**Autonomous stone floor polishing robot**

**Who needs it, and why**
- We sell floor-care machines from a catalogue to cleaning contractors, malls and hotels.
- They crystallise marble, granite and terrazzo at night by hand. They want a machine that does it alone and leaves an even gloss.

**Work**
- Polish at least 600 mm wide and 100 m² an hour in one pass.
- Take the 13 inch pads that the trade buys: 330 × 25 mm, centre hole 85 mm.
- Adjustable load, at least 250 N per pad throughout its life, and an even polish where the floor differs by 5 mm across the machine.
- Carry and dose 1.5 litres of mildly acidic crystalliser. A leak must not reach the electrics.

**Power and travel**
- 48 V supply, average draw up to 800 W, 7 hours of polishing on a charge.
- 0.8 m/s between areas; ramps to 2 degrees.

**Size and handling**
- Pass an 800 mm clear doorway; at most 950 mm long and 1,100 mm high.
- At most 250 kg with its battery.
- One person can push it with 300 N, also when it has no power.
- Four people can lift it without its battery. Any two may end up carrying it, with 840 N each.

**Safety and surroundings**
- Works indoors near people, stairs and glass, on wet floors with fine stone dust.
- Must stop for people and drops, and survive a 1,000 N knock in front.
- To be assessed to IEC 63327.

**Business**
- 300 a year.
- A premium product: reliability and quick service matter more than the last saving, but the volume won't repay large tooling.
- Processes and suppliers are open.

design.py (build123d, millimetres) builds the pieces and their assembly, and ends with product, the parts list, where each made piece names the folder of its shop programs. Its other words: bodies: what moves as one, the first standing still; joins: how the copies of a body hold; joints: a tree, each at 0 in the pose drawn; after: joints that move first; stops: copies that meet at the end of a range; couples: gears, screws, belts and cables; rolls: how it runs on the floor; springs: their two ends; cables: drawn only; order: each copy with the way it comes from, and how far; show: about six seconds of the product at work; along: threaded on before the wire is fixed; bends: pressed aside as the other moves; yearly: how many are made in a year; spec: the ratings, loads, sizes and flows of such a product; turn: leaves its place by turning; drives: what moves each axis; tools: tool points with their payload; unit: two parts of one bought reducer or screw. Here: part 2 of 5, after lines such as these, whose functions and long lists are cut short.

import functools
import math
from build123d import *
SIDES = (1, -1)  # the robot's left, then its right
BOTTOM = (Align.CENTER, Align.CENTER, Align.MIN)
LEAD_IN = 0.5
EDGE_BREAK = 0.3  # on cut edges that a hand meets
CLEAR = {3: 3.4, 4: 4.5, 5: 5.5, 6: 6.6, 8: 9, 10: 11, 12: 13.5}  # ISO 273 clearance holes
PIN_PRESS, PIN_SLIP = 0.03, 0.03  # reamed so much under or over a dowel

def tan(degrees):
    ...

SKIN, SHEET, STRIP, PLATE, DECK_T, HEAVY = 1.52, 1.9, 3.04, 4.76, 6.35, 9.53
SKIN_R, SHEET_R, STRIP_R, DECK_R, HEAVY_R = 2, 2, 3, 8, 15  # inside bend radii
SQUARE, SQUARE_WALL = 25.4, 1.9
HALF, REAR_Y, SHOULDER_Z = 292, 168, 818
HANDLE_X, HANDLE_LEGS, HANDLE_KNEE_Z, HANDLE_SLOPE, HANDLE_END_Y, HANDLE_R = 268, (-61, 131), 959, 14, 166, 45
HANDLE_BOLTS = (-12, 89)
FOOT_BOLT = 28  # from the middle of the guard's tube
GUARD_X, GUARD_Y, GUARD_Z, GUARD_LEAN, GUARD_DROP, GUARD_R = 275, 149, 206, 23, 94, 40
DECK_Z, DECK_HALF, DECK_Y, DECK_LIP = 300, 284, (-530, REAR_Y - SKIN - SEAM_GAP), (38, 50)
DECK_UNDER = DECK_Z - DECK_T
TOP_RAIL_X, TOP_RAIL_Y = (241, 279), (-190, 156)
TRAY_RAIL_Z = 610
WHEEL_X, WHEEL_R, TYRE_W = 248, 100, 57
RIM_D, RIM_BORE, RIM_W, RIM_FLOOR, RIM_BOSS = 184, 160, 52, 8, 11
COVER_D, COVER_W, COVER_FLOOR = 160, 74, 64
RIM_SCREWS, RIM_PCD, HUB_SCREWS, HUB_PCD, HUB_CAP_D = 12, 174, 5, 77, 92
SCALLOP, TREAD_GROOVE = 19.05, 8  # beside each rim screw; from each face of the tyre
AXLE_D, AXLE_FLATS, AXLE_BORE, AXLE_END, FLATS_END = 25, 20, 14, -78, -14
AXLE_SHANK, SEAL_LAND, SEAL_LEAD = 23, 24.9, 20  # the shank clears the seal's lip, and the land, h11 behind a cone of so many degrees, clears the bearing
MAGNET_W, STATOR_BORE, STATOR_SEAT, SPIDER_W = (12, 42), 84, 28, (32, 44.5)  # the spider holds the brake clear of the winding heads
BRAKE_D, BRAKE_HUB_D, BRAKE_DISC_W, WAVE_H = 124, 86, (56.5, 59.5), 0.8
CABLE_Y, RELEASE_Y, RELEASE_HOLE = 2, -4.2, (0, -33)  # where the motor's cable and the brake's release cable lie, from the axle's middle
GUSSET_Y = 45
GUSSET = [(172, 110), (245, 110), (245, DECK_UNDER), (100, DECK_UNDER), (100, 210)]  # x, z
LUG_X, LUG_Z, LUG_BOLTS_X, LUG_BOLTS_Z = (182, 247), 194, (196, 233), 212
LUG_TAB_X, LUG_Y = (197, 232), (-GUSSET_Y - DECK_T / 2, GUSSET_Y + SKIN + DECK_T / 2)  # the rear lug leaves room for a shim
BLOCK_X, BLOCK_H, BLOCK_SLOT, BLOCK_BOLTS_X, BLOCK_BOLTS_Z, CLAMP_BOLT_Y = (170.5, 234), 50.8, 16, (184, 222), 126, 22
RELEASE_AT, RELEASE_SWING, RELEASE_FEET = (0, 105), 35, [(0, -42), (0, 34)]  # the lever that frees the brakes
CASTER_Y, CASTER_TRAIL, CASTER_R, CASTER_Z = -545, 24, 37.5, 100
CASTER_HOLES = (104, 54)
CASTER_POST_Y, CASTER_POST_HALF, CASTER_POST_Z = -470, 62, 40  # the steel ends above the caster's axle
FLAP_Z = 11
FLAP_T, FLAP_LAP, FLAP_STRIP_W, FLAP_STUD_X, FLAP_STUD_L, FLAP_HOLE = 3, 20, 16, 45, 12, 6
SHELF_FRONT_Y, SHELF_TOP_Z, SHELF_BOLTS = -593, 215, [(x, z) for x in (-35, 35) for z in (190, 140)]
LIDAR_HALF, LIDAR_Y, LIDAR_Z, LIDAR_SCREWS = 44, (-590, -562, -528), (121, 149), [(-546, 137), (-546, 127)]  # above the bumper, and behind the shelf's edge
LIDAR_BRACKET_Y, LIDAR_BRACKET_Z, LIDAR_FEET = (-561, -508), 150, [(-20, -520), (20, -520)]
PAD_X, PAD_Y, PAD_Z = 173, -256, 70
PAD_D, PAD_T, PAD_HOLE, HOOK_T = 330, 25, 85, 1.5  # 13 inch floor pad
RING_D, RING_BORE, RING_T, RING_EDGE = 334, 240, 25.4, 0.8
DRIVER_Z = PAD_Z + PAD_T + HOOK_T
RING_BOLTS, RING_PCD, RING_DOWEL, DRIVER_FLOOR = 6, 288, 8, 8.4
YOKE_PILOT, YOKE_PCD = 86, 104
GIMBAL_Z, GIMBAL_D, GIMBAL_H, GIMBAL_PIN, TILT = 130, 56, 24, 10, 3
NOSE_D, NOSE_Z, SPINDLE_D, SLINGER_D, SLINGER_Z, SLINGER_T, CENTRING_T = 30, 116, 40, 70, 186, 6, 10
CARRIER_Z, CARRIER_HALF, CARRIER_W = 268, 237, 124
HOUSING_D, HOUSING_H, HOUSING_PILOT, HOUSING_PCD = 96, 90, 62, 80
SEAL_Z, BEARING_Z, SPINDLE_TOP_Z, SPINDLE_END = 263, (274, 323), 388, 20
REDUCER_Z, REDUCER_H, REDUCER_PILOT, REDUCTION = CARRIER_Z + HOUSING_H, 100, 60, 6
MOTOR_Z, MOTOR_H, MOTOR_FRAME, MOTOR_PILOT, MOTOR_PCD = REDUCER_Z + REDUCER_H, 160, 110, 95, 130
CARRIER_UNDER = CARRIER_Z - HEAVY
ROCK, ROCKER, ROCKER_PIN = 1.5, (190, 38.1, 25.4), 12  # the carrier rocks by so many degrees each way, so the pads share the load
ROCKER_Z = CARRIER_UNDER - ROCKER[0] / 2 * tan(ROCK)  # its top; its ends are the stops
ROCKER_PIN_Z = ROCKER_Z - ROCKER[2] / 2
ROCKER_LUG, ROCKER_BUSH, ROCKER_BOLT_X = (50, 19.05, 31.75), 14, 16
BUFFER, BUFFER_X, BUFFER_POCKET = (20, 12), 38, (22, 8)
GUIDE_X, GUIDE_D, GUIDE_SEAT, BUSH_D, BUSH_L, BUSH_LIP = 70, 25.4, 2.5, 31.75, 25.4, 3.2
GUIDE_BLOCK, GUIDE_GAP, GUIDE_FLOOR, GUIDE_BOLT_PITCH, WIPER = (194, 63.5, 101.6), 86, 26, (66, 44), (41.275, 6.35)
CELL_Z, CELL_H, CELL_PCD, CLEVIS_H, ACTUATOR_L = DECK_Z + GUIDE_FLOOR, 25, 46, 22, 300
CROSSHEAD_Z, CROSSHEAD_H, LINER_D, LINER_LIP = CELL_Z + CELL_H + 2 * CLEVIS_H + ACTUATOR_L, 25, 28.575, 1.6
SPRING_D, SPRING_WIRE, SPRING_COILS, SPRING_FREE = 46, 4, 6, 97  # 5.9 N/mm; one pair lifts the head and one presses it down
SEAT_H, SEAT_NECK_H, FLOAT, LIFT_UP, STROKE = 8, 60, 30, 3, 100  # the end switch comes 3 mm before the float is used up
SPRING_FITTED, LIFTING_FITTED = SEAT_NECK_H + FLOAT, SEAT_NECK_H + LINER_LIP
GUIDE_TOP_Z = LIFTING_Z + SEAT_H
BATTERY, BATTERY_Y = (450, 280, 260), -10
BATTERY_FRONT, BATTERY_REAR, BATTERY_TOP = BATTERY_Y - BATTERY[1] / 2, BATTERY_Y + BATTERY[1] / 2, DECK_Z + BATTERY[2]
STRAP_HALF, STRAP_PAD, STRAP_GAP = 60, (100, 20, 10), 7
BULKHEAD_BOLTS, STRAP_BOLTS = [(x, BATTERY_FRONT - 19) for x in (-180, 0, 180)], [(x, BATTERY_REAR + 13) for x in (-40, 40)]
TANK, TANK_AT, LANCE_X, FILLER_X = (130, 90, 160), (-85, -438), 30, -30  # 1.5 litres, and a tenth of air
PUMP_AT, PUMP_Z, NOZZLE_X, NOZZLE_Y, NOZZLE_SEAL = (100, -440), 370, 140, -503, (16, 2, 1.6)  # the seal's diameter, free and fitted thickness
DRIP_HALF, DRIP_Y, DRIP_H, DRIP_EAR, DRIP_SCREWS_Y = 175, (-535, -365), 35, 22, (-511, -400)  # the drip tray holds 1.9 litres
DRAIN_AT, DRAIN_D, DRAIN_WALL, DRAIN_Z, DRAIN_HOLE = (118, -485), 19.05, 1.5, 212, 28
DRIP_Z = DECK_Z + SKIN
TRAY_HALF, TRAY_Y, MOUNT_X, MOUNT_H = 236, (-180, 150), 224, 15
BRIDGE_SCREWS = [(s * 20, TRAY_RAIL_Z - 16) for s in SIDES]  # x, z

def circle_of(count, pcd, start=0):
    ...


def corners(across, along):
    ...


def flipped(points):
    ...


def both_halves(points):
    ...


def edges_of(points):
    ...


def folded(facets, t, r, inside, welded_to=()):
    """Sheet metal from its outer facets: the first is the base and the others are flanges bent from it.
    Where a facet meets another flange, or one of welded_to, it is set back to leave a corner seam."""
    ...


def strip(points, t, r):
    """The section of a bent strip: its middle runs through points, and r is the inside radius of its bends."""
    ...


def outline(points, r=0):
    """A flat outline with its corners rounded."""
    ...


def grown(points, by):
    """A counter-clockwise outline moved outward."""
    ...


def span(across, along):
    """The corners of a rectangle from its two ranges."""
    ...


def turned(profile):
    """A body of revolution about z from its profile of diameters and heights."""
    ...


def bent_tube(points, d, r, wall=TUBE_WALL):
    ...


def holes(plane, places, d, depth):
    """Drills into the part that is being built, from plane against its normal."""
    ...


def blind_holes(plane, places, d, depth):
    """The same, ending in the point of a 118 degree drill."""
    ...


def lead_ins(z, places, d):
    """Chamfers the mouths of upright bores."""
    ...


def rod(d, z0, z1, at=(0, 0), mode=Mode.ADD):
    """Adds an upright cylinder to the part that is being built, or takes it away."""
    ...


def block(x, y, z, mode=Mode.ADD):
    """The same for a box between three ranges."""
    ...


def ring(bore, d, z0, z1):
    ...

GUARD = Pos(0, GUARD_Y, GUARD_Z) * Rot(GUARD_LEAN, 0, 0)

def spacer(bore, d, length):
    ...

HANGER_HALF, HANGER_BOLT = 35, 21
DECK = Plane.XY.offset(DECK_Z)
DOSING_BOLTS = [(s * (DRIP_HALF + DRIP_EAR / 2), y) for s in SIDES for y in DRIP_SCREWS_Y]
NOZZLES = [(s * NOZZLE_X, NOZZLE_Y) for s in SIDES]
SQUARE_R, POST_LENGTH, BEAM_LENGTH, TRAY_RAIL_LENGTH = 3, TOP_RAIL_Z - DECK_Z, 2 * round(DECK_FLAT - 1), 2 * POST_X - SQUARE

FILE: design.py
def make_top_rail():
    with BuildPart() as p:
        extrude(outline(span(TOP_RAIL_X, TOP_RAIL_Y), 5), HEAVY)
        holes(Plane.XY.offset(HEAVY), [(HANDLE_X, y) for y in HANDLE_BOLTS], 8, HEAVY)
    return p.part


def make_tray_rail():
    """Angle along x, with its corner on the axis."""
    with BuildPart() as p:
        with BuildSketch(Plane.YZ):
            Polygon((0, 0), (SQUARE, 0), (SQUARE, DECK_T), (DECK_T, DECK_T), (DECK_T, SQUARE), (0, SQUARE), align=None)
        extrude(amount=TRAY_RAIL_LENGTH / 2, both=True)
        holes(Plane.XY.offset(DECK_T), [(s * MOUNT_X, SQUARE / 2) for s in SIDES], 6, DECK_T)
        holes(Plane.XZ, [(x, TRAY_RAIL_Z - z) for x, z in BRIDGE_SCREWS], 5, DECK_T)
    return p.part


LUG_HOLES = [(x, LUG_BOLTS_Z) for x in LUG_BOLTS_X]


def make_wheel_lug():
    """Its tab is plug-welded in the deck; the face toward the gusset stays bare and has no fillet."""
    tab = [(LUG_TAB_X[1], DECK_UNDER), (LUG_TAB_X[1], DECK_Z - 1), (LUG_TAB_X[0], DECK_Z - 1), (LUG_TAB_X[0], DECK_UNDER)]
    *body, last = span(LUG_X, (LUG_Z, DECK_UNDER))
    with BuildPart() as p:
        extrude(outline([*body, *tab, last]), DECK_T)
        fillet(p.edges().filter_by(Axis.Z).group_by(Axis.Y)[0], 6)
        holes(Plane.XY.offset(DECK_T), LUG_HOLES, CLEAR[10], DECK_T)
    return p.part


def make_lug_shim():
    """Fills the room that lets the gussets in between their lugs"""
    with BuildPart() as p:
        extrude(outline(span(LUG_X, (LUG_Z, 2 * LUG_BOLTS_Z - LUG_Z)), 6), SKIN)
        holes(Plane.XY.offset(SKIN), LUG_HOLES, CLEAR[10], SKIN)
    return p.part


BLOCK_Z, BLOCK_HALF = WHEEL_R + AXLE_FLATS / 2, GUSSET_Y - DECK_T
BLOCK_BOLTS = [(x, BLOCK_BOLTS_Z) for x in BLOCK_BOLTS_X]
AXLE_SLOT, CLAMP_W, CLAMP_H = AXLE_SHANK + 0.06, 38.1, 19.05
CLAMP_Z = BLOCK_Z - AXLE_FLATS - CLAMP_H


def make_wheel_gusset():
    """Its top edge bears on the deck and its foot on the block's shoulder, which sets the camber."""
    with BuildPart() as p:
        extrude(outline(GUSSET, 4), DECK_T)
        holes(Plane.XY.offset(DECK_T), LUG_HOLES, CLEAR[10], DECK_T)
        holes(Plane.XY.offset(DECK_T), BLOCK_BOLTS, CLEAR[8], DECK_T)
    return p.part


BLOCK_TAP, CLAMP_TAP = 20, 28
GUSSET_SPACER = spacer(CLEAR[10], 19.05, 2 * BLOCK_HALF)


def make_gusset_spacer():
    """Lets one bolt clamp both gussets to their lugs"""
    return turned(GUSSET_SPACER)


def make_axle_block():
    """The axle's upper flat bears on the floor of its slot, at z = 0; the slot's flanks set the toe"""
    x = (-(BLOCK_X[1] - BLOCK_X[0]) / 2, (BLOCK_X[1] - BLOCK_X[0]) / 2)
    with BuildPart() as p:
        block(x, (-BLOCK_HALF, BLOCK_HALF), (0, BLOCK_H - BLOCK_SLOT))
        block(x, (-GUSSET_Y, GUSSET_Y), (-BLOCK_SLOT, 0))
        block(x, (-AXLE_SLOT / 2, AXLE_SLOT / 2), (-BLOCK_SLOT, 0), Mode.SUBTRACT)
        blind_holes(Plane.XY.offset(-BLOCK_SLOT).reverse(), [(0, s * CLAMP_BOLT_Y) for s in SIDES], 10, CLAMP_TAP)
        for s in SIDES:
            side = Plane((0, s * BLOCK_HALF, BLOCK_BOLTS_Z - BLOCK_Z), x_dir=(1, 0, 0), z_dir=(0, s, 0))
            blind_holes(side, [(x - sum(BLOCK_X) / 2, 0) for x in BLOCK_BOLTS_X], 8, BLOCK_TAP)
    return p.part


def make_axle_clamp():
    """The axle stands proud of the block's slot, so the bolts, tightened to 25 N m, squeeze it"""
    with BuildPart() as p:
        Box(CLAMP_W, 2 * BLOCK_HALF, CLAMP_H, align=BOTTOM)
        holes(Plane.XY.offset(CLAMP_H), [(0, s * CLAMP_BOLT_Y) for s in SIDES], CLEAR[10], CLAMP_H)
    return p.part


RELEASE_CASE, RELEASE_PIVOT, RELEASE_BAR, RELEASE_EAR = ((-20, 20), (-33, 25), (-45, 0)), -28, (8, 14, 115), 5


def make_release_case():
    """Hangs under the deck; the lever's slot ends in its two stops"""
    thick, wide, _ = RELEASE_BAR
    rear = [tuple(Vector(wide / 2, z).rotate(Axis.Z, RELEASE_SWING))[:2] for z in (-40, 0)]
    with BuildPart() as p:
        extrude(outline(span((-14, 14), (RELEASE_FEET[0][1] - 9, RELEASE_FEET[1][1] + 9)), 5), -RELEASE_EAR)
        block(*RELEASE_CASE)
        with BuildSketch(Plane.YZ), Locations((0, RELEASE_PIVOT)):
            add(outline([(-wide / 2, 0), (-wide / 2, -40), *rear]))
            Circle(11.1)
            Circle(4, mode=Mode.SUBTRACT)
        extrude(amount=thick / 2 + 0.1, both=True, mode=Mode.SUBTRACT)
        holes(Plane.XY, RELEASE_FEET, CLEAR[6], RELEASE_EAR)
    return p.part


def make_release_lever():
    """Pulled back from under the rear skirt, it draws both release cables and stays in its detent."""
    thick, wide, length = RELEASE_BAR
    with BuildPart() as p:
        block((-thick / 2, thick / 2), (-wide / 2, wide / 2), (-length, 0))
        with Locations(Plane.YZ):
            Cylinder(11, thick)
            Cylinder(4.05, thick, mode=Mode.SUBTRACT)
            with Locations((0, -length)):
                Cylinder(11, 80)
    return p.part


def make_caster_post():
    with BuildPart() as p:
        extrude(outline(span((-CASTER_POST_HALF, CASTER_POST_HALF), (CASTER_POST_Z, DECK_UNDER))), HEAVY)
        fillet(p.edges().filter_by(Axis.Z).group_by(Axis.Y)[0], 3)
        holes(Plane.XY.offset(HEAVY), SHELF_BOLTS, 8, HEAVY)
    return p.part


FLAP_STUD_Z = CASTER_POST_Z + FLAP_LAP / 2
FLAP_STUDS = [(s * FLAP_STUD_X, FLAP_STUD_Z) for s in SIDES]


def make_post_flap():
    """The rubber foot of the caster post: it folds under the post on a threshold or a cable cover."""
    with BuildPart() as p:
        extrude(outline(span((-CASTER_POST_HALF, CASTER_POST_HALF), (FLAP_Z, CASTER_POST_Z + FLAP_LAP)), 3), FLAP_T)
        holes(Plane.XY.offset(FLAP_T), FLAP_STUDS, FLAP_HOLE, FLAP_T)
    return p.part


def make_flap_strip():
    """Holds the flap flat against the post"""
    with BuildPart() as p:
        with BuildSketch():
            with Locations((0, FLAP_STUD_Z)):
                RectangleRounded(2 * CASTER_POST_HALF, FLAP_STRIP_W, 3)
        extrude(amount=SHEET)
        holes(Plane.XY.offset(SHEET), FLAP_STUDS, CLEAR[4], SHEET)
    return p.part


BRACE = [(0, 0), (0, -75), (10, -75), (64, -10), (64, 0)]


def make_post_brace():
    """Braces the caster post, or a guard hanger, against the deck"""
    with BuildPart() as p:
        extrude(outline(BRACE), DECK_T)
    return p.part


CASTER_BOLTS = [(x, CASTER_Y + y) for x, y in corners(*CASTER_HOLES)]
SHELF_Z = CASTER_Z + HEAVY


def make_caster_shelf():
    with BuildPart() as p:
        with BuildSketch(Plane.YZ):
            add(strip([(SHELF_FRONT_Y, CASTER_Z + HEAVY / 2), (CASTER_POST_Y - HEAVY / 2, CASTER_Z + HEAVY / 2), (CASTER_POST_Y - HEAVY / 2, SHELF_TOP_Z)], HEAVY, HEAVY_R))
        extrude(amount=CASTER_POST_HALF + 2, both=True)
        holes(Plane.XY.offset(SHELF_Z), CASTER_BOLTS, CLEAR[8], HEAVY)
        holes(Plane.XY.offset(SHELF_Z), LIDAR_FEET, 5, HEAVY)
        holes(Plane.XZ.offset(HEAVY - CASTER_POST_Y), SHELF_BOLTS, CLEAR[8], HEAVY)
    return p.part


def make_lidar_bracket():
    half, floor = LIDAR_HALF - SHEET / 2, SHELF_Z + SHEET / 2
    with BuildPart() as p:
        with BuildSketch(Plane.XZ.offset(-LIDAR_BRACKET_Y[1])):
            add(strip([(-half, LIDAR_BRACKET_Z), (-half, floor), (half, floor), (half, LIDAR_BRACKET_Z)], SHEET, SHEET_R))
        extrude(amount=LIDAR_BRACKET_Y[1] - LIDAR_BRACKET_Y[0])
        holes(Plane.XY.offset(SHELF_Z + SHEET), LIDAR_FEET, CLEAR[5], SHEET)
        holes(Plane.YZ.offset(LIDAR_HALF), LIDAR_SCREWS, CLEAR[4], 2 * LIDAR_HALF)
    return p.part


HANGER_X, HANGER_SEAT = GUARD_X - HANGER_BOLT, Plane(GUARD * Pos(0, 0, 2 * DECK_T))
HANGER_TOE, HANGER_HEEL = (tuple(HANGER_SEAT.from_local_coords((0, y, -DECK_T / 2)))[1:] for y in (0, -FOOT_BOLT - 32))


def make_guard_hanger():
    """Hangs from the deck by its tongue and a brace; its foot is square to the guard's legs"""
    with BuildPart() as p:
        with BuildSketch(Plane.YZ):
            add(strip([HANGER_TOE, HANGER_HEEL, (HANGER_HEEL[0], DECK_UNDER)], DECK_T, DECK_R))
        extrude(amount=HANGER_HALF, both=True)
        for s in SIDES:
            extrude(Plane.XZ * outline([(s * HANGER_HALF, DECK_UNDER - 60), (s * HANGER_HALF, DECK_UNDER), (s * 14, DECK_UNDER), (s * 14, DECK_UNDER - 25)]), -REAR_Y,
                    mode=Mode.SUBTRACT)
        holes(HANGER_SEAT, [(s * HANGER_BOLT, -FOOT_BOLT) for s in SIDES], CLEAR[8], DECK_T)
    return p.part


# ---------------------------------------------------------------- hub motors; z is w, and y is up

WHEEL_KEY, CABLE_WINDOW = (8, 7, 20), (10, 21)  # DIN 6885; the window's width and length
WHEEL_KEY_W, WINDOW_W, WAVE_W = 44, 20.5, COVER_FLOOR - WAVE_H
RIM_SEAT_W, FLATS_RAMP, COLLAR_D = RIM_FLOOR - 12, (AXLE_SHANK - AXLE_FLATS) / 2, 31
AXLE_INNER = [(AXLE_SHANK - 2, AXLE_END), (AXLE_SHANK, AXLE_END + 1), (AXLE_SHANK, FLATS_END + FLATS_RAMP), (SEAL_LAND, FLATS_END + FLATS_RAMP + (SEAL_LAND - AXLE_SHANK) / 2 / tan(SEAL_LEAD)),
              (SEAL_LAND, RIM_SEAT_W - LEAD_IN), (AXLE_D + 0.01, RIM_SEAT_W), (AXLE_D + 0.01, RIM_FLOOR), (COLLAR_D, RIM_FLOOR)]  # the 6005 bearing is pressed on over its own width only
AXLE_OUTER = [(COLLAR_D, SPIDER_W[0]), (STATOR_SEAT + 0.02, SPIDER_W[0]), (STATOR_SEAT + 0.02, WAVE_W - 0.3), (STATOR_SEAT - 0.4, WAVE_W), (AXLE_D - 0.01, WAVE_W),
              (AXLE_D - 0.01, COVER_FLOOR + 6.5), (AXLE_D - 1, COVER_FLOOR + 7)]  # the 6805 slides
AXLE_HOLLOW = [(0, COVER_FLOOR + 7), (0, SPIDER_W[0] + 0.3 * AXLE_BORE), (AXLE_BORE, SPIDER_W[0]), (AXLE_BORE, AXLE_END)]
RIM_OUTSIDE = [(59, -RIM_BOSS), (60, 0.5 - RIM_BOSS), (60, 0), (RIM_D - 2, 0), (RIM_D, 1), (RIM_D, RIM_W)]
RIM_INSIDE = [(RIM_BORE + 1, RIM_W), (RIM_BORE, RIM_W - 0.5), (RIM_BORE, MAGNET_W[0]), (152, MAGNET_W[0]), (152, RIM_FLOOR), (48, RIM_FLOOR), (46.98, RIM_FLOOR - 0.5),
              (46.98, RIM_SEAT_W), (37, RIM_SEAT_W), (37, 0.5 - RIM_BOSS), (38, -RIM_BOSS)]  # N7 seat of a 6005-2RS bearing; 25 x 37 seal
COVER_OUTSIDE = [(COVER_D - 3, COVER_W), (COVER_D, COVER_W - 1.5), (COVER_D, TYRE_W), (RIM_D - 1.4, TYRE_W), (RIM_D - 0.4, TYRE_W - 0.5), (RIM_D - 0.4, RIM_W),
                 (RIM_BORE - 0.12, RIM_W), (RIM_BORE - 0.12, RIM_W - 2.5), (RIM_BORE - 1, RIM_W - 3)]
COVER_INSIDE = [(148, RIM_W - 3), (148, COVER_FLOOR), (38, COVER_FLOOR), (36.98, COVER_FLOOR + 0.5), (36.98, COVER_FLOOR + 7), (33, COVER_FLOOR + 7), (33, COVER_W)]  # N7 seat of a 6805-2RS bearing
RIM_HOLES, HUB_HOLES, RIM_TAP = circle_of(RIM_SCREWS, RIM_PCD, 15), circle_of(HUB_SCREWS, HUB_PCD, 51), 11


def keyseat(size, floor, at):
    """Cuts a slot with round ends along z, from y = floor outward."""
    with Locations(Plane((0, floor, at), x_dir=(0, 0, 1), z_dir=(0, floor or 1, 0))):
        add(make_key((size[0], 20, size[-1])), mode=Mode.SUBTRACT)


def make_key(size):
    with BuildPart() as p:
        with BuildSketch():
            SlotOverall(size[2], size[0])
        extrude(amount=size[1])
    return p.part


def make_axle():
    """Hollow for the two cables, which leave by windows in the collar; its flats run out in ramps"""
    flat = [(AXLE_FLATS / 2, AXLE_END), (AXLE_FLATS / 2, FLATS_END), (AXLE_FLATS / 2 + 2 * FLATS_RAMP, FLATS_END + 2 * FLATS_RAMP), (AXLE_FLATS / 2 + 2 * FLATS_RAMP, AXLE_END)]
    with BuildPart() as p:
        add(turned(AXLE_INNER + AXLE_OUTER + AXLE_HOLLOW))
        for s in SIDES:
            extrude(Plane.YZ * outline([(s * y, w) for y, w in flat]), AXLE_D, both=True, mode=Mode.SUBTRACT)
            keyseat(CABLE_WINDOW, s * 2, WINDOW_W)
        keyseat(WHEEL_KEY, STATOR_SEAT / 2 - 4, WHEEL_KEY_W)
    return p.part


def make_axle_grommet():
    """Seals the axle's bore and grips its cables"""
    with BuildPart() as p:
        add(turned([(0, -2), (18, -2), (18, 0), (AXLE_BORE + 0.8, 0), (AXLE_BORE + 0.8, 9), (AXLE_BORE - 0.4, 10), (0, 10)]))
        for d, y in ((7.1, CABLE_Y), (4.1, RELEASE_Y)):
            rod(d, -2, 10, (0, y), Mode.SUBTRACT)
    return p.part


def make_wave_washer():
    """Takes up the play of the hub's lengths and loads both bearings; pressed flat, it stops the wheel inward."""
    t, waves = 0.5, 3
    rise = (WAVE_H + 0.3 - t) / 2
    rims = [Edge.make_spline([(x, y, rise * (1 - math.cos(math.tau * k / 8))) for k, (x, y) in enumerate(circle_of(8 * waves, d))], periodic=True) for d in (AXLE_D + 0.2, 28.6)]
    with BuildPart() as p:
        extrude(Face.make_surface_from_curves(*rims), t, dir=(0, 0, 1))
    return p.part


def make_rim():
    with BuildPart() as p:
        add(turned(RIM_OUTSIDE + RIM_INSIDE))
        blind_holes(Plane.XY.offset(RIM_W), RIM_HOLES, 4, RIM_TAP)
    return p.part


def make_wheel_cover():
    with BuildPart() as p:
        add(turned(COVER_OUTSIDE + COVER_INSIDE))
        holes(Plane.XY.offset(COVER_W), RIM_HOLES, SCALLOP, COVER_W - TYRE_W)
        holes(Plane.XY.offset(TYRE_W), RIM_HOLES, CLEAR[4], TYRE_W - RIM_W)
        holes(Plane.XY.offset(COVER_W), HUB_HOLES, CLEAR[4], COVER_W - COVER_FLOOR)
    return p.part


def make_hub_cap():
    with BuildPart() as p:
        rod(HUB_CAP_D, 0, SKIN)
        holes(Plane.XY.offset(SKIN), HUB_HOLES, CLEAR[4], SKIN)
    return p.part


def make_tyre():
    with BuildPart() as p:
        add(ring(RIM_D + 0.06, 2 * WHEEL_R, 0, TYRE_W))
        fillet(p.edges().filter_by(GeomType.CIRCLE).group_by(SortBy.RADIUS)[-1], 4)
        for w in (TREAD_GROOVE, TYRE_W - TREAD_GROOVE):
            add(ring(2 * WHEEL_R - 2, 2 * WHEEL_R, w - 0.75, w + 0.75), mode=Mode.SUBTRACT)
    return p.part


def keyway(w, to, z):
    block((-w / 2, w / 2), (0, to), z, Mode.SUBTRACT)


def make_wheel_stator():
    """27 wound teeth on a spider; the Hall board and the terminals are in its bore."""
    with BuildPart() as p:
        rod(100, *MAGNET_W)
        with Locations((0, 0, sum(MAGNET_W) / 2)), PolarLocations(58, 27):
            Box(20, 9, MAGNET_W[1] - MAGNET_W[0] + 4)
        add(ring(135, 145, *MAGNET_W))
        rod(STATOR_BORE + 6, *SPIDER_W)
        rod(STATOR_BORE, 0, SPIDER_W[0], mode=Mode.SUBTRACT)
        rod(STATOR_SEAT, *SPIDER_W, mode=Mode.SUBTRACT)
        keyway(WHEEL_KEY[0], STATOR_SEAT / 2 + 3.3, SPIDER_W)
        holes(Plane.XY.offset(SPIDER_W[1]), [(-30, 0), RELEASE_HOLE], 8, SPIDER_W[1] - SPIDER_W[0])
    return p.part


def make_magnet_ring():
    with BuildPart() as p:
        add(ring(152, RIM_BORE - 0.06, *MAGNET_W))
        with Locations((0, 0, sum(MAGNET_W) / 2)), PolarLocations(74.7, 30):
            Box(3.4, 13, MAGNET_W[1] - MAGNET_W[0])
    return p.part


def make_brake_magnet():
    """Magnet, springs, armature and pressure plate in one, with the air gap set by its maker; the release cable draws the armature back."""
    armature, plate = BRAKE_DISC_W[0] - 0.1, BRAKE_DISC_W[1] + 0.1
    with BuildPart() as p:
        add(ring(STATOR_SEAT + 0.08, BRAKE_D, SPIDER_W[1], armature))
        rod(BRAKE_HUB_D + 6, armature - 2.5, armature, mode=Mode.SUBTRACT)
        for place in circle_of(3, BRAKE_D - 6):
            rod(5, armature, plate, place)
        add(ring(BRAKE_HUB_D + 6, BRAKE_D, plate, plate + 3))
        keyway(WHEEL_KEY[0], STATOR_SEAT / 2 + 3.3, (SPIDER_W[1], armature))
    return p.part


def splined(play):
    with BuildSketch() as s:
        Circle(BRAKE_HUB_D / 2 + play)
        with PolarLocations(BRAKE_HUB_D / 2, 10, 15):
            Rectangle(3 + 2 * play, 8 + 2 * play)
    return s.sketch


def make_brake_disc():
    """Floats on its hub's splines, so the wheel's lengths leave the gap alone."""
    with BuildPart() as p:
        rod(BRAKE_D - 12, *BRAKE_DISC_W)
        extrude(splined(0.1), COVER_FLOOR, mode=Mode.SUBTRACT)
    return p.part


BRAKE_HUB_L = 9

def make_brake_hub():
    with BuildPart() as p:
        extrude(Plane.XY.offset(COVER_FLOOR) * splined(0), -BRAKE_HUB_L)
        holes(Plane.XY.offset(COVER_FLOOR), [(0, 0)], 50, BRAKE_HUB_L)
        holes(Plane.XY.offset(COVER_FLOOR), HUB_HOLES, 4, BRAKE_HUB_L)
    return p.part


# ---------------------------------------------------------------- head and discs; z is the height in the robot

HOUSING_HOLES, MOTOR_HOLES = circle_of(4, HOUSING_PCD, 45), circle_of(4, MOTOR_PCD, 45)
LOCKNUT_Z, SPINDLE_KEY, SPINDLE_KEY_Z = BEARING_Z[1] + 15, (6, 6, 28), 370
THREAD_END_Z = LOCKNUT_Z + 9
SPINDLE = [(0, NOSE_Z), (NOSE_D - 2, NOSE_Z), (NOSE_D, NOSE_Z + 1), (NOSE_D, SLINGER_Z + SLINGER_T), (SPINDLE_D - 2, SLINGER_Z + SLINGER_T), (SPINDLE_D, SLINGER_Z + SLINGER_T + 2),
           (SPINDLE_D, BEARING_Z[0] - 4), (31, BEARING_Z[0] - 4),
           (31, BEARING_Z[0]), (25.01, BEARING_Z[0]), (25.01, LOCKNUT_Z - 2.5), (22.7, LOCKNUT_Z - 2.5), (22.7, LOCKNUT_Z + 0.5), (25, LOCKNUT_Z + 0.5), (25, THREAD_END_Z - 1.2),
           (22.6, THREAD_END_Z),
           (SPINDLE_END - 0.02, THREAD_END_Z), (SPINDLE_END - 0.02, SPINDLE_TOP_Z - 1), (SPINDLE_END - 2, SPINDLE_TOP_Z), (0, SPINDLE_TOP_Z)]  # k6 seats of two 6205-2RS bearings; M25 x 1.5 for a KM5 nut
HOUSING_OUTSIDE = [(HOUSING_PILOT - 2, CARRIER_Z - 8), (HOUSING_PILOT - 0.05, CARRIER_Z - 7), (HOUSING_PILOT - 0.05, CARRIER_Z), (HOUSING_D - 2, CARRIER_Z),
                   (HOUSING_D, CARRIER_Z + 1), (HOUSING_D, REDUCER_Z - 1), (HOUSING_D - 2, REDUCER_Z)]
HOUSING_TOP = [(REDUCER_PILOT + 1, REDUCER_Z), (REDUCER_PILOT, REDUCER_Z - 0.5), (REDUCER_PILOT, REDUCER_Z - 7), (54, REDUCER_Z - 7)]
CIRCLIP_GROOVE = (55, 2.15)  # DIN 472, 52 mm
HOUSING_BORE = [(52, REDUCER_Z - 8), (52, BEARING_Z[0]), (46, BEARING_Z[0])]  # the bearings go in from above, and the spindle hangs on this shoulder
HOUSING_SEAL = [(46, SEAL_Z + 7), (52, SEAL_Z + 7), (52, CARRIER_Z - 7), (54, CARRIER_Z - 8)]
SPACER_L = BEARING_Z[1] - BEARING_Z[0] - 15
INNER_SPACER, OUTER_SPACER = spacer(25.1, 31, SPACER_L), spacer(46, 51.9, SPACER_L)
SLINGER = [(NOSE_D - 0.04, 0), (SLINGER_D, 0), (SLINGER_D, SLINGER_T - 2), (SLINGER_D - 4, SLINGER_T), (NOSE_D + 1, SLINGER_T), (NOSE_D - 0.04, SLINGER_T - 0.5)]
GIMBAL_REACH = (GIMBAL_H / 2 - 0.5) * math.sin(math.radians(TILT))  # the ring's edges are the stops of the tilt
GIMBAL_BORE = round((NOSE_D + 2 * GIMBAL_REACH) / math.cos(math.radians(TILT)), 2)
YOKE_BORE = round(GIMBAL_D * math.cos(math.radians(TILT)) + 2 * GIMBAL_REACH, 2)
GIMBAL_PLAY = 0.12  # the ring is a barrel outside and waisted inside, so its equator centres the disc
GIMBAL_OUTSIDE = [(GIMBAL_D - 1, -GIMBAL_H / 2), (GIMBAL_D, 0.5 - GIMBAL_H / 2), (YOKE_BORE - GIMBAL_PLAY, 0), (GIMBAL_D, GIMBAL_H / 2 - 0.5), (GIMBAL_D - 1, GIMBAL_H / 2)]
GIMBAL_INSIDE = [(GIMBAL_BORE + 1, GIMBAL_H / 2), (GIMBAL_BORE, GIMBAL_H / 2 - 0.5), (NOSE_D + GIMBAL_PLAY, 0), (GIMBAL_BORE, 0.5 - GIMBAL_H / 2), (GIMBAL_BORE + 1, -GIMBAL_H / 2)]
YOKE_Z, YOKE_D, YOKE_FLANGE = DRIVER_Z + DRIVER_FLOOR, 80, (120, 12)
YOKE_FOOT_Z = PAD_Z + 19  # clear of the floor until the pad is worn to 6 mm
SET_SCREWS, SET_SCREW_Z = [(0, s * 34.5) for s in SIDES], GIMBAL_Z - GIMBAL_PIN / 2 - 10
YOKE_OUTSIDE = [(YOKE_PILOT - 3, YOKE_FOOT_Z), (YOKE_PILOT - 0.05, YOKE_FOOT_Z + 2), (YOKE_PILOT - 0.05, YOKE_Z), (YOKE_FLANGE[0], YOKE_Z),
                (YOKE_FLANGE[0], YOKE_Z + YOKE_FLANGE[1]), (YOKE_D, YOKE_Z + YOKE_FLANGE[1]), (YOKE_D, GIMBAL_Z + 15), (YOKE_D - 2, GIMBAL_Z + 16)]
YOKE_INSIDE = [(YOKE_BORE + 2, GIMBAL_Z + 16), (YOKE_BORE, GIMBAL_Z + 15), (YOKE_BORE, YOKE_FOOT_Z + 1), (YOKE_BORE + 1, YOKE_FOOT_Z)]
YOKE_HOLES, RING_HOLES, DOWEL_HOLES = circle_of(4, YOKE_PCD, 45), circle_of(RING_BOLTS, RING_PCD), circle_of(2, RING_PCD, 90)
RING_BOLT_SINK, COUNTERSINK = (11, 12.5), 13.5  # ISO 4762 and ISO 10642, M6
RING_DOWEL_HOLE = RING_DOWEL + 0.2
ROCKER_LUG_Y = (ROCKER[1] + ROCKER_LUG[1]) / 2 + 1.1  # a bush's flange and its play lie between
ROCKER_BOLTS, GUIDE_SEATS = corners(2 * ROCKER_BOLT_X, 2 * ROCKER_LUG_Y), [(GUIDE_X, GUIDE_D + 0.04), (-GUIDE_X, GUIDE_D + 1)]


def cross_hole(d, z, reach, along):
    with Locations(Plane((0, 0, z), z_dir=along)):
        Cylinder(d / 2, 2 * reach, mode=Mode.SUBTRACT)


def make_carrier():
    with BuildPart() as p:
        with BuildSketch():
            RectangleRounded(2 * CARRIER_HALF, CARRIER_W, 40)
        extrude(amount=-HEAVY)
        holes(Plane.XY, [(s * PAD_X, 0) for s in SIDES], HOUSING_PILOT, HEAVY)
        holes(Plane.XY, [*ROCKER_BOLTS, *((s * PAD_X + x, y) for s in SIDES for x, y in HOUSING_HOLES)], CLEAR[8], HEAVY)
        holes(Plane.XY, [(s * GUIDE_X, 0) for s in SIDES], 30, HEAVY)  # the guide posts pass freely
        lead_ins(0, [(s * PAD_X, 0) for s in SIDES], HOUSING_PILOT)
    return p.part


def make_rocker():
    """Joins the feet of the guide posts, and the carrier rocks on its pin. One seat has play, so the posts take their spacing from the guide block."""
    with BuildPart() as p:
        Box(*ROCKER, align=(Align.CENTER, Align.CENTER, Align.MAX))
        for x, d in GUIDE_SEATS:
            holes(Plane.XY, [(x, 0)], d, GUIDE_SEAT)
            holes(Plane.XY, [(x, 0)], CLEAR[12], ROCKER[2])
            lead_ins(0, [(x, 0)], d)
        holes(Plane.XY, [(s * BUFFER_X, 0) for s in SIDES], *BUFFER_POCKET)
        cross_hole(ROCKER_PIN - PIN_PRESS, ROCKER_PIN_Z - ROCKER_Z, ROCKER[1], (0, 1, 0))
    return p.part


def make_rocker_lug():
    with BuildPart() as p:
        Box(*ROCKER_LUG, align=(Align.CENTER, Align.CENTER, Align.MAX))
        cross_hole(ROCKER_BUSH, ROCKER_PIN_Z - CARRIER_UNDER, ROCKER_LUG[1], (0, 1, 0))
        blind_holes(Plane.XY, [(s * ROCKER_BOLT_X, 0) for s in SIDES], 8, BLOCK_TAP)
    return p.part


def flanged_bush(bore, d, length, flange, lip):
    """Its flange lies on z = 0."""
    return turned([(bore, lip - length), (d - 0.6, lip - length), (d, lip - length + 0.8), (d, 0), (flange, 0), (flange, lip), (bore, lip)])


def make_spindle():
    with BuildPart() as p:
        add(turned(SPINDLE))
        keyseat(SPINDLE_KEY, SPINDLE_END / 2 - 3.5, SPINDLE_KEY_Z)
        cross_hole(GIMBAL_PIN + PIN_SLIP, GIMBAL_Z, NOSE_D, (1, 0, 0))
        rod(5, NOSE_Z, GIMBAL_Z, mode=Mode.SUBTRACT)  # a set screw locks the cross pin
    return p.part


def make_spindle_housing():
    with BuildPart() as p:
        add(turned(HOUSING_OUTSIDE + HOUSING_TOP + HOUSING_BORE + HOUSING_SEAL))
        rod(CIRCLIP_GROOVE[0], LOCKNUT_Z, LOCKNUT_Z + CIRCLIP_GROOVE[1], mode=Mode.SUBTRACT)
        holes(Plane.XY.offset(REDUCER_Z), HOUSING_HOLES, CLEAR[8], HOUSING_H)
    return p.part


def make_inner_spacer():
    return turned(INNER_SPACER)


def make_outer_spacer():
    return turned(OUTER_SPACER)


def make_slinger():
    return turned(SLINGER)


def make_centring_ring():
    """Foam, squeezed by 30% between the slinger and the top disc"""
    return ring(46, SLINGER_D - 4, 0, CENTRING_T)


def make_gimbal_ring():
    with BuildPart() as p:
        add(turned(GIMBAL_OUTSIDE + GIMBAL_INSIDE))
        for along in ((1, 0, 0), (0, 1, 0)):
            cross_hole(GIMBAL_PIN + PIN_SLIP, 0, GIMBAL_D, along)
    return p.part


def make_yoke():
    """Its spigot centres the driver and the pad. Its pins slide in and are locked by set screws; it is packed with grease and capped below"""
    with BuildPart() as p:
        add(turned(YOKE_OUTSIDE + YOKE_INSIDE))
        holes(Plane.XY.offset(YOKE_Z + YOKE_FLANGE[1]), YOKE_HOLES, 6, YOKE_FLANGE[1])
        cross_hole(GIMBAL_PIN + PIN_SLIP, GIMBAL_Z, YOKE_D, (0, 1, 0))
        holes(Plane.XY.offset(GIMBAL_Z), SET_SCREWS, 5, GIMBAL_Z - YOKE_FOOT_Z)
        blind_holes(Plane.XY.offset(YOKE_FOOT_Z).reverse(), SET_SCREWS, CLEAR[5], SET_SCREW_Z - YOKE_FOOT_Z - 3)
    return p.part


def make_yoke_pin():
    """Tapped in its outer end for a pulling screw."""
    with BuildPart() as p:
        add(dowel(GIMBAL_PIN, 22))
        blind_holes(Plane.XY.reverse(), [(0, 0)], 6, 10)
    return p.part


def make_yoke_cap():
    d = YOKE_BORE + 1
    return turned([(0, 0), (d, 0), (d, 7), (d - 1, 8), (d - 5, 8), (d - 5, 2), (0, 2)])


def band(bore, dowel):
    with BuildPart() as p:
        add(ring(bore, RING_D, 0, RING_T))
        for end, size in ((-1, RING_EDGE), (0, EDGE_BREAK)):
            chamfer(p.edges().filter_by(GeomType.CIRCLE).group_by(SortBy.RADIUS)[-1].sort_by(Axis.Z)[end], size)
        holes(Plane.XY.offset(RING_T), RING_HOLES, CLEAR[6], RING_T)
        holes(Plane.XY.offset(RING_T), DOWEL_HOLES, dowel, RING_T)
    return p.part


def make_weight_ring():
    return band(RING_BORE, RING_DOWEL_HOLE)


def make_pad_driver():
    under = Plane.XY.reverse()
    with BuildPart() as p:
        add(band(YOKE_PILOT, RING_DOWEL - PIN_PRESS))
        rod(RING_BORE, DRIVER_FLOOR, RING_T, mode=Mode.SUBTRACT)
        lead_ins(DRIVER_FLOOR, [(0, 0)], YOKE_PILOT)
        holes(under, RING_HOLES, *RING_BOLT_SINK)
        with Locations(under), Locations(*YOKE_HOLES):
            CounterSinkHole(CLEAR[6] / 2, COUNTERSINK / 2, DRIVER_FLOOR, 90)
    return p.part


def make_top_disc():
    with BuildPart() as p:
        add(ring(NOSE_D + 12, RING_D - 2, 0, DECK_T))
        holes(Plane.XY.offset(DECK_T), RING_HOLES, 6, DECK_T)
    return p.part


def make_hook_face():
    with BuildPart() as p:
        add(ring(YOKE_PILOT + 1, PAD_D, 0, HOOK_T))
        holes(Plane.XY.offset(HOOK_T), RING_HOLES + YOKE_HOLES, 14, HOOK_T)
    return p.part


MOTOR_SHAFT, MOTOR_FLANGE, MOTOR_PLUGS = (19, 35), 12, {"power": (0, -20, 22), "hall": (30, -20, 14)}


def make_reducer_case():
    with BuildPart() as p:
        rod(REDUCER_PILOT - 0.04, -6, 0)
        rod(HOUSING_D, 0, REDUCER_H - 30)
        extrude(Plane.XY.offset(REDUCER_H) * outline(span(*[(-MOTOR_FRAME / 2, MOTOR_FRAME / 2)] * 2), 9), -30)
        add(turned([(0, -6), (36.1, -6), (36.1, 44.6), (60, 44.6), (60, 56), (40.1, 56), (40.1, REDUCER_H - 4), (MOTOR_PILOT, REDUCER_H - 4), (MOTOR_PILOT, REDUCER_H),
                    (0, REDUCER_H)]), mode=Mode.SUBTRACT)
        holes(Plane.XY.reverse(), HOUSING_HOLES, 8, 24)
        holes(Plane.XY.offset(REDUCER_H), MOTOR_HOLES, 8, 18)
    return p.part


def make_reducer_output():
    depth = SPINDLE_TOP_Z - REDUCER_Z + 2
    with BuildPart() as p:
        add(turned([(SPINDLE_END, -5), (36, -5), (36, 44.7), (59, 44.7), (59, 50), (0, 50), (0, depth), (SPINDLE_END, depth)]))
        keyway(SPINDLE_KEY[0], SPINDLE_END / 2 + 2.8, (-5, depth))
    return p.part


def make_reducer_input():
    floor = REDUCER_H - MOTOR_SHAFT[1] - 2
    with BuildPart() as p:
        add(turned([(0, 50.5), (59, 50.5), (59, 55.9), (40, 55.9), (40, REDUCER_H - 5), (MOTOR_SHAFT[0], REDUCER_H - 5), (MOTOR_SHAFT[0], floor), (0, floor)]))
        keyway(6, MOTOR_SHAFT[0] / 2 + 2.8, (floor, REDUCER_H))
    return p.part


def make_motor_case():
    with BuildPart() as p:
        rod(MOTOR_PILOT - 0.04, -3.5, 0)
        extrude(outline(span(*[(-MOTOR_FRAME / 2, MOTOR_FRAME / 2)] * 2), 9), MOTOR_H)
        with Locations(*((x * 1.1, y * 1.1, MOTOR_FLANGE) for x, y in MOTOR_HOLES)):
            Box(26, 26, MOTOR_H, align=BOTTOM, mode=Mode.SUBTRACT)
        with Locations((0, 0, MOTOR_H / 2)), PolarLocations(MOTOR_FRAME / 2, 4), GridLocations(1, 12, 1, 5):
            Box(10, 6, MOTOR_H - 50, mode=Mode.SUBTRACT)  # cooling grooves
        for x, y, d in MOTOR_PLUGS.values():
            rod(d, MOTOR_H, MOTOR_H + 16, (x, y))
        add(turned([(0, -4), (20.1, -4), (20.1, 19.9), (59, 19.9), (59, 125.1), (20.1, 125.1), (20.1, 141), (0, 141)]), mode=Mode.SUBTRACT)
        holes(Plane.XY.offset(MOTOR_FLANGE), MOTOR_HOLES, CLEAR[8], MOTOR_FLANGE)
    return p.part


def make_motor_rotor():
    with BuildPart() as p:
        add(turned([(0, -MOTOR_SHAFT[1]), (MOTOR_SHAFT[0] - 0.02, -MOTOR_SHAFT[1]), (MOTOR_SHAFT[0] - 0.02, -3), (20, -3), (20, 20), (58, 20), (58, 125), (20, 125), (20, 140),
                    (0, 140)]))
        block((-3, 3), (0, MOTOR_SHAFT[0] / 2 + 2.5), (2 - MOTOR_SHAFT[1], -7))
    return p.part


# ---------------------------------------------------------------- lift

GUIDE_FOOT_Z = ROCKER_Z - GUIDE_SEAT
GUIDE_LENGTH, GUIDE_TAP = GUIDE_TOP_Z - GUIDE_FOOT_Z, 30
WIPER_DEPTH, GUIDE_BOLT_TAP, CELL_TAP, COLLAR = 10, 18, 16, (44.45, 12.7)
COLLAR_SCREW = (7, -(COLLAR[0] + GUIDE_D) / 4, -COLLAR[1] / 2)
SEAT_D, SEAT_NECK = 50, 35
SEAT_OUTSIDE = [(SEAT_D - 1, -SEAT_H), (SEAT_D, 0.5 - SEAT_H), (SEAT_D, 0), (SEAT_NECK, 0), (SEAT_NECK, SEAT_NECK_H - 0.5), (SEAT_NECK - 1, SEAT_NECK_H)]
SEAT_INSIDE = [(GUIDE_D + 1, SEAT_NECK_H), (GUIDE_D + 0.08, SEAT_NECK_H - 0.5), (GUIDE_D + 0.08, 0.5 - SEAT_H), (GUIDE_D + 1, -SEAT_H)]
CROSSHEAD, CROSSHEAD_R = (2 * GUIDE_X + 54, 54), 20
PIN_Z = (CELL_Z + CELL_H + CLEVIS_H, CROSSHEAD_Z - CLEVIS_H)
CLEVIS_W, ACTUATOR_MOTOR = 36, (-48, 165)


def make_guide_post():
    with BuildPart() as p:
        rod(GUIDE_D, 0, GUIDE_LENGTH)
        chamfer(p.edges().filter_by(GeomType.CIRCLE), LEAD_IN)
        for end in (Plane.XY.reverse(), Plane.XY.offset(GUIDE_LENGTH)):
            blind_holes(end, [(0, 0)], 12, GUIDE_TAP)
    return p.part


def make_guide_block():
    """Holds all four bushes, with the load cell on its floor. It is bolted down only at its middle, so the welded deck can't bend it."""
    bores, under = [(s * GUIDE_X, 0) for s in SIDES], Plane.XY.reverse()
    with BuildPart() as p:
        Box(*GUIDE_BLOCK, align=BOTTOM)
        with Locations((0, 0, GUIDE_FLOOR)):
            Box(GUIDE_GAP, *GUIDE_BLOCK[1:], align=BOTTOM, mode=Mode.SUBTRACT)
        holes(under, bores, BUSH_D, GUIDE_BLOCK[2])
        holes(under, bores, WIPER[0], WIPER_DEPTH)
        lead_ins(GUIDE_BLOCK[2], bores, BUSH_D)
        blind_holes(under, corners(*GUIDE_BOLT_PITCH), 8, GUIDE_BOLT_TAP)
        blind_holes(Plane.XY.offset(GUIDE_FLOOR), circle_of(4, CELL_PCD, 45), 5, CELL_TAP)
    return p.part


def make_wiper():
    d, h = WIPER
    return turned([(GUIDE_D - 0.2, 0), (GUIDE_D + 2, 0), (GUIDE_D + 6, 2), (d - 4, 2), (d - 4, 0), (d + 0.2, 0), (d + 0.2, h - 0.5), (d - 0.8, h), (GUIDE_D + 4, h), (GUIDE_D - 0.2, 1)])


def make_shaft_collar():
    """Clamps the hardened post, which needs no hole for it."""
    d, h = COLLAR
    seat = Plane(COLLAR_SCREW, z_dir=(1, 0, 0))
    with BuildPart() as p:
        add(ring(GUIDE_D, d, -h, 0))
        block((-0.75, 0.75), (-d / 2, 0), (-h, 0), Mode.SUBTRACT)
        holes(seat, [(0, 0)], 5, d)
        holes(seat, [(0, 0)], CLEAR[5], COLLAR_SCREW[0])
        holes(seat.offset(d), [(0, 0)], 9, d)
    return p.part


def make_spring_seat():
    """Its neck guides the spring and ends the float: the upper seats hang on the crosshead, and the lower ones meet it from below."""
    return turned(SEAT_OUTSIDE + SEAT_INSIDE)


def make_spring():
    return ring(SPRING_D - 2 * SPRING_WIRE, SPRING_D, 0, SPRING_FITTED)


def make_lifting_spring():
    """The same spring above the crosshead, where it takes most of the head's weight off the pads."""
    return ring(SPRING_D - 2 * SPRING_WIRE, SPRING_D, 0, LIFTING_FITTED)


def make_crosshead():
    with BuildPart() as p:
        with BuildSketch():
            RectangleRounded(*CROSSHEAD, CROSSHEAD_R)
        extrude(amount=CROSSHEAD_H)
        holes(Plane.XY.offset(CROSSHEAD_H), [(s * GUIDE_X, 0) for s in SIDES], LINER_D, CROSSHEAD_H)
        lead_ins(CROSSHEAD_H, [(s * GUIDE_X, 0) for s in SIDES], LINER_D)
        holes(Plane.XY.offset(CROSSHEAD_H), [(0, 0)], 10, CROSSHEAD_H)
    return p.part


def make_bush():
    """Its bore is as the fitting mandrel leaves it, after pressing."""
    return flanged_bush(GUIDE_D + 0.1, BUSH_D + 0.04, BUSH_L, 38.1, BUSH_LIP)


CELL_SINK = 11


def make_load_cell():
    with BuildPart() as p:
        add(turned([(10, CELL_H), (10, 6), (0, 6), (0, 1), (34, 1), (34, 0), (60, 0), (60, CELL_H - 3), (24, CELL_H - 3), (24, CELL_H)]))
        holes(Plane.XY.offset(CELL_H), circle_of(4, CELL_PCD, 45), CLEAR[5], CELL_H)
        holes(Plane.XY.offset(CELL_H), circle_of(4, CELL_PCD, 45), 9.5, CELL_SINK)
        with Locations(Plane((0, -28, 11), z_dir=(0, -1, 0))):
            Cylinder(4, 12, align=BOTTOM)
    return p.part


def make_clevis():
    with BuildPart() as p:
        Box(22, CLEVIS_W, CLEVIS_H + 12, align=BOTTOM)
        block((-11, 11), (-10.1, 10.1), (8, CLEVIS_H + 12), Mode.SUBTRACT)
        cross_hole(10.1, CLEVIS_H, CLEVIS_W, (0, 1, 0))
        rod(10, -15, 0)
    return p.part


def make_actuator_case():
    with BuildPart() as p:
        rod(20, -11, 20)
        extrude(Plane.XY.offset(18) * outline(span((-23, 23), (ACTUATOR_MOTOR[0] - 23, 23)), 20), 42)
        rod(36, 60, 190)
        rod(44, 60, ACTUATOR_MOTOR[1], (0, ACTUATOR_MOTOR[0]))
        rod(12, ACTUATOR_MOTOR[1], ACTUATOR_MOTOR[1] + 10, (0, ACTUATOR_MOTOR[0]))
        rod(20.1, 22, 190, mode=Mode.SUBTRACT)
        with BuildSketch(Plane((0, ACTUATOR_MOTOR[0] - 20, 39), z_dir=(0, -1, 0))):  # a 6 mm key, put in through the door, winds the head up without power
            Circle(8)
            RegularPolygon(3, 6, major_radius=False, mode=Mode.SUBTRACT)
        extrude(amount=11)
        cross_hole(10.1, 0, 12, (0, 1, 0))
    return p.part


def make_actuator_rod():
    with BuildPart() as p:
        rod(20, 120, ACTUATOR_L + 11)
        cross_hole(10.1, ACTUATOR_L, 12, (0, 1, 0))
    return p.part


# ---------------------------------------------------------------- battery and dosing

BATTERY_PLUGS = {"minus": (112, 94, 18), "plus": (138, 94, 18), "can": (186, 94, 10), "key": (202, 94, 10)}
WELL_Z = BATTERY_TOP - 70  # the plugs stand in a well that is open to the rear


def make_battery():
    """It is drawn out onto a trolley by the two bar handles in its back."""
    with BuildPart() as p:
        block((-BATTERY[0] / 2, BATTERY[0] / 2), (BATTERY_FRONT, BATTERY_REAR), (DECK_Z, BATTERY_TOP))
        fillet(p.edges(), 5)
        for s in SIDES:
            block((s * 135 - 60, s * 135 + 60), (BATTERY_REAR - 50, BATTERY_REAR), (WELL_Z - 110, WELL_Z - 20), Mode.SUBTRACT)
            with Locations(Plane((s * 135, BATTERY_REAR - 9, WELL_Z - 65), z_dir=(1, 0, 0))):
                Cylinder(8, 120)
        block((90, 214), (72, BATTERY_REAR), (WELL_Z, BATTERY_TOP), Mode.SUBTRACT)
        for x, y, d in BATTERY_PLUGS.values():
            rod(d, WELL_Z, WELL_Z + 14, (x, y))
    return p.part


def make_bulkhead():
    """Parts the battery from the pad motors; its wings and lip hold the battery's front."""
    half, front, top = BATTERY[0] / 2 + SHEET + 1.5, BATTERY_FRONT - SHEET, BATTERY_TOP + SHEET + 2
    wall = [(half, front, DECK_Z + 8), (half, front, top)]
    wing = [(half, front, DECK_Z + 8), (half, front, top - 10), (half, front + 25, top - 10), (half, front + 90, DECK_Z + 60), (half, front + 90, DECK_Z + 8)]
    lip = both_halves([(half - 10, front, top), (half - 10, front + 25, top)])
    with BuildPart() as p:
        add(folded([both_halves(wall), lip, wing, flipped(wing)], SHEET, SHEET_R, (0, 0, DECK_Z + 100)))
        with BuildSketch(Plane.YZ):
            add(strip([(front + SHEET / 2, DECK_Z + 8), (front + SHEET / 2, DECK_Z + SHEET / 2), (BATTERY_FRONT - 30, DECK_Z + SHEET / 2)], SHEET, SHEET_R))
        extrude(amount=half - 25, both=True)
        holes(DECK.offset(SHEET), BULKHEAD_BOLTS, CLEAR[6], SHEET)
    return p.part


def make_battery_strap():
    """Set against the battery's back on its slots, with a foam pad under its lip; with it off, the battery slides out at the rear."""
    back, top, foot = BATTERY_REAR + SHEET / 2, BATTERY_TOP + STRAP_GAP + SHEET / 2, DECK_Z + SHEET / 2
    with BuildPart() as p:
        with BuildSketch(Plane.YZ):
            add(strip([(BATTERY_REAR - 30, top), (back, top), (back, foot), (BATTERY_REAR + 23, foot)], SHEET, SHEET_R))
        extrude(amount=STRAP_HALF, both=True)
        with BuildSketch(DECK), Locations(*STRAP_BOLTS):
            SlotOverall(CLEAR[6] + 3, CLEAR[6], rotation=90)
        extrude(amount=SHEET, mode=Mode.SUBTRACT)
    return p.part


def make_drip_tray():
    """Lies under tank, pump, hoses and nozzles, and drains to the floor ahead of the left pad. Its screws stand outside its walls"""
    (front, rear), floor, top = DRIP_Y, SKIN / 2, DRIP_H
    with BuildPart() as p:
        with BuildSketch(Plane.YZ):
            add(strip([(front + SKIN / 2, top), (front + SKIN / 2, floor), (rear - SKIN / 2, floor), (rear - SKIN / 2, top)], SKIN, SKIN_R))
        extrude(amount=DRIP_HALF, both=True)
        extrude(outline(span((-DRIP_HALF - DRIP_EAR, DRIP_HALF + DRIP_EAR), (DRIP_SCREWS_Y[0] - DRIP_EAR / 2, DRIP_SCREWS_Y[1] + DRIP_EAR / 2)), 5), SKIN)
        holes(Plane.XY.offset(SKIN), DOSING_BOLTS, CLEAR[5], SKIN)
        holes(Plane.XY.offset(SKIN), NOZZLES, 10.5, SKIN)
        holes(Plane.XY.offset(SKIN), [DRAIN_AT], DRAIN_D - 2 * DRAIN_WALL, SKIN)
    return p.part


def make_drip_tray_end():
    """Stands in the tray's channel and is welded tight all round"""
    with BuildPart() as p:
        extrude(outline(span((DRIP_Y[0] + SKIN, DRIP_Y[1] - SKIN), (SKIN, DRIP_H))), SKIN)
        fillet(p.edges().filter_by(Axis.Z).group_by(Axis.Y)[0], SKIN_R)
    return p.part


def make_drain_pipe():
    """Welded under the tray, it ends below the deck's lips and leads"""
    return ring(DRAIN_D - 2 * DRAIN_WALL, DRAIN_D, DRAIN_Z, DECK_Z)


def make_tank_cradle():
    """Its open corners drain into the tray."""
    floor = grown(span(*((-v / 2, v / 2) for v in TANK[:2])), SKIN + 0.5)
    with BuildPart() as p:
        add(folded([[(*a, 0) for a in floor], *([(*a, 0), (*b, 0), (*b, 45), (*a, 45)] for a, b in edges_of(floor))], SKIN, SKIN_R, (0, 0, 20)))
    return p.part


TANK_CAP_Z, LANCE_PLUGS = TANK[2] + 18, {"suction": (10, 0, 6), "level": (-10, 0, 6)}


def make_tank():
    """It is filled in its cradle, by the neck that has the plain cap."""
    with BuildPart() as room:
        Box(TANK[0] - 3, TANK[1] - 3, TANK[2] - 7, align=BOTTOM)
        fillet(room.edges(), 10)
    with BuildPart() as p:
        Box(*TANK, align=BOTTOM)
        fillet(p.edges(), 11)
        Box(80, 40, 4, align=BOTTOM, mode=Mode.SUBTRACT)
        add(Pos(0, 0, 5.5) * room.part, mode=Mode.SUBTRACT)
        for x in (LANCE_X, FILLER_X):
            rod(42, TANK[2], TANK_CAP_Z, (x, 0))
            rod(36, TANK[2] - 5, TANK_CAP_Z, (x, 0), Mode.SUBTRACT)
    return p.part


def make_tank_cap():
    return turned([(42, TANK[2] + 4), (48, TANK[2] + 4), (48, TANK_CAP_Z + 3), (0, TANK_CAP_Z + 3), (0, TANK_CAP_Z), (42, TANK_CAP_Z)])


COUPLING_TOP = TANK_CAP_Z + 38


def make_hose_coupling():
    """Comes off the lance at a press and shuts its valve; with the level plug pulled, the tank then lifts out."""
    return turned([(6, TANK_CAP_Z + 3), (14, TANK_CAP_Z + 3), (14, COUPLING_TOP - 14), (6, COUPLING_TOP - 12), (6, COUPLING_TOP), (3, COUPLING_TOP), (3, TANK_CAP_Z + 15),
                   (6, TANK_CAP_Z + 15)])


def make_suction_lance():
    """Vented cap, dip tube, foot filter and float switch."""
    with BuildPart() as p:
        add(make_tank_cap())
        for (x, y, d), low in zip(LANCE_PLUGS.values(), (9, 28)):
            rod(d, low, TANK_CAP_Z + 15, (x, y))
            rod(14, low, low + 18, (x, y))
        rod(3, 9, TANK_CAP_Z + 15, LANCE_PLUGS["suction"][:2], Mode.SUBTRACT)
        rod(1.5, TANK_CAP_Z, TANK_CAP_Z + 3, (0, 12), Mode.SUBTRACT)
    return p.part


PUMP_EARS, PUMP_BARBS = [(-30, 0), (30, 0)], {"in": (-16, -10), "left": (16, -18), "right": (-16, -26)}
PUMP_LENGTH, BARB_TOP = 68, 38


def make_pump_bracket():
    height = PUMP_Z - DRIP_Z
    with BuildPart() as p:
        with BuildSketch(Plane.YZ):
            add(strip([(SKIN / 2, height + 30), (SKIN / 2, SKIN / 2), (30, SKIN / 2)], SKIN, SKIN_R))
        extrude(amount=42, both=True)
        holes(Plane.XZ, [(0, height)], 38, SKIN)
        holes(Plane.XZ, [(x, height) for x, _ in PUMP_EARS], CLEAR[4], SKIN)
    return p.part


def make_pump():
    with BuildPart() as p:
        with BuildSketch(Plane.XZ):
            SlotOverall(72, 20)
        extrude(amount=8)
        with Locations(Plane.XZ):
            Cylinder(27, 36, align=BOTTOM)
            Cylinder(18.5, PUMP_LENGTH, align=(Align.CENTER, Align.CENTER, Align.MAX))
        for at in PUMP_BARBS.values():
            rod(6, 10, BARB_TOP, at)
            rod(3, 10, BARB_TOP, at, Mode.SUBTRACT)
        holes(Plane.XZ.offset(8), PUMP_EARS, 4, 8)
    return p.part


NOZZLE_Z, NOZZLE_TOP, BARB_GRIP, LOW_HOSE_Z = DRIP_Z + NOZZLE_SEAL[2], 28, 9, 351


def make_nozzle():
    with BuildPart() as p:
        add(turned([(1, -88), (4, -88), (8, -82), (8, -12), (10, -11), (10, 0), (14, 0), (14, 16), (6, 18), (6, NOZZLE_TOP), (3, NOZZLE_TOP), (3, -82), (1, -85)]))
        with BuildSketch():
            RegularPolygon(8, 6, major_radius=False)
            Circle(5, mode=Mode.SUBTRACT)
        extrude(amount=7)
    return p.part


def arch(a, b, z, *between):
    """The corners of a way that rises from a, crosses at the height z and comes down on b."""
    return [tuple(a), *((x, y, z) for x, y, *_ in (a, *between, b)), tuple(b)]


BARBS = {name: (PUMP_AT[0] + x, PUMP_AT[1] + y, PUMP_Z + BARB_TOP - BARB_GRIP) for name, (x, y) in PUMP_BARBS.items()}
HOSES = {
    "Suction": arch(BARBS["in"], (TANK_AT[0] + LANCE_X + LANCE_PLUGS["suction"][0], TANK_AT[1], DRIP_Z + SKIN + COUPLING_TOP - BARB_GRIP), 545),
    "Left": arch(BARBS["left"], (*NOZZLES[0], NOZZLE_Z + NOZZLE_TOP - BARB_GRIP), 432),
    "Right": [BARBS["right"], (*BARBS["right"][:2], 432), (40, NOZZLE_Y, 432), (40, NOZZLE_Y, LOW_HOSE_Z), (*NOZZLES[1], LOW_HOSE_Z),
              (*NOZZLES[1], NOZZLE_Z + NOZZLE_TOP - BARB_GRIP)],  # it passes the tank just above the cradle's rim
}


def make_hose(name):
    return bent_tube(HOSES[name], 8, 18, wall=1.5)


# ---------------------------------------------------------------- electrics on the tray

PLUG_H, EAR, EAR_T = 10, 11, 3
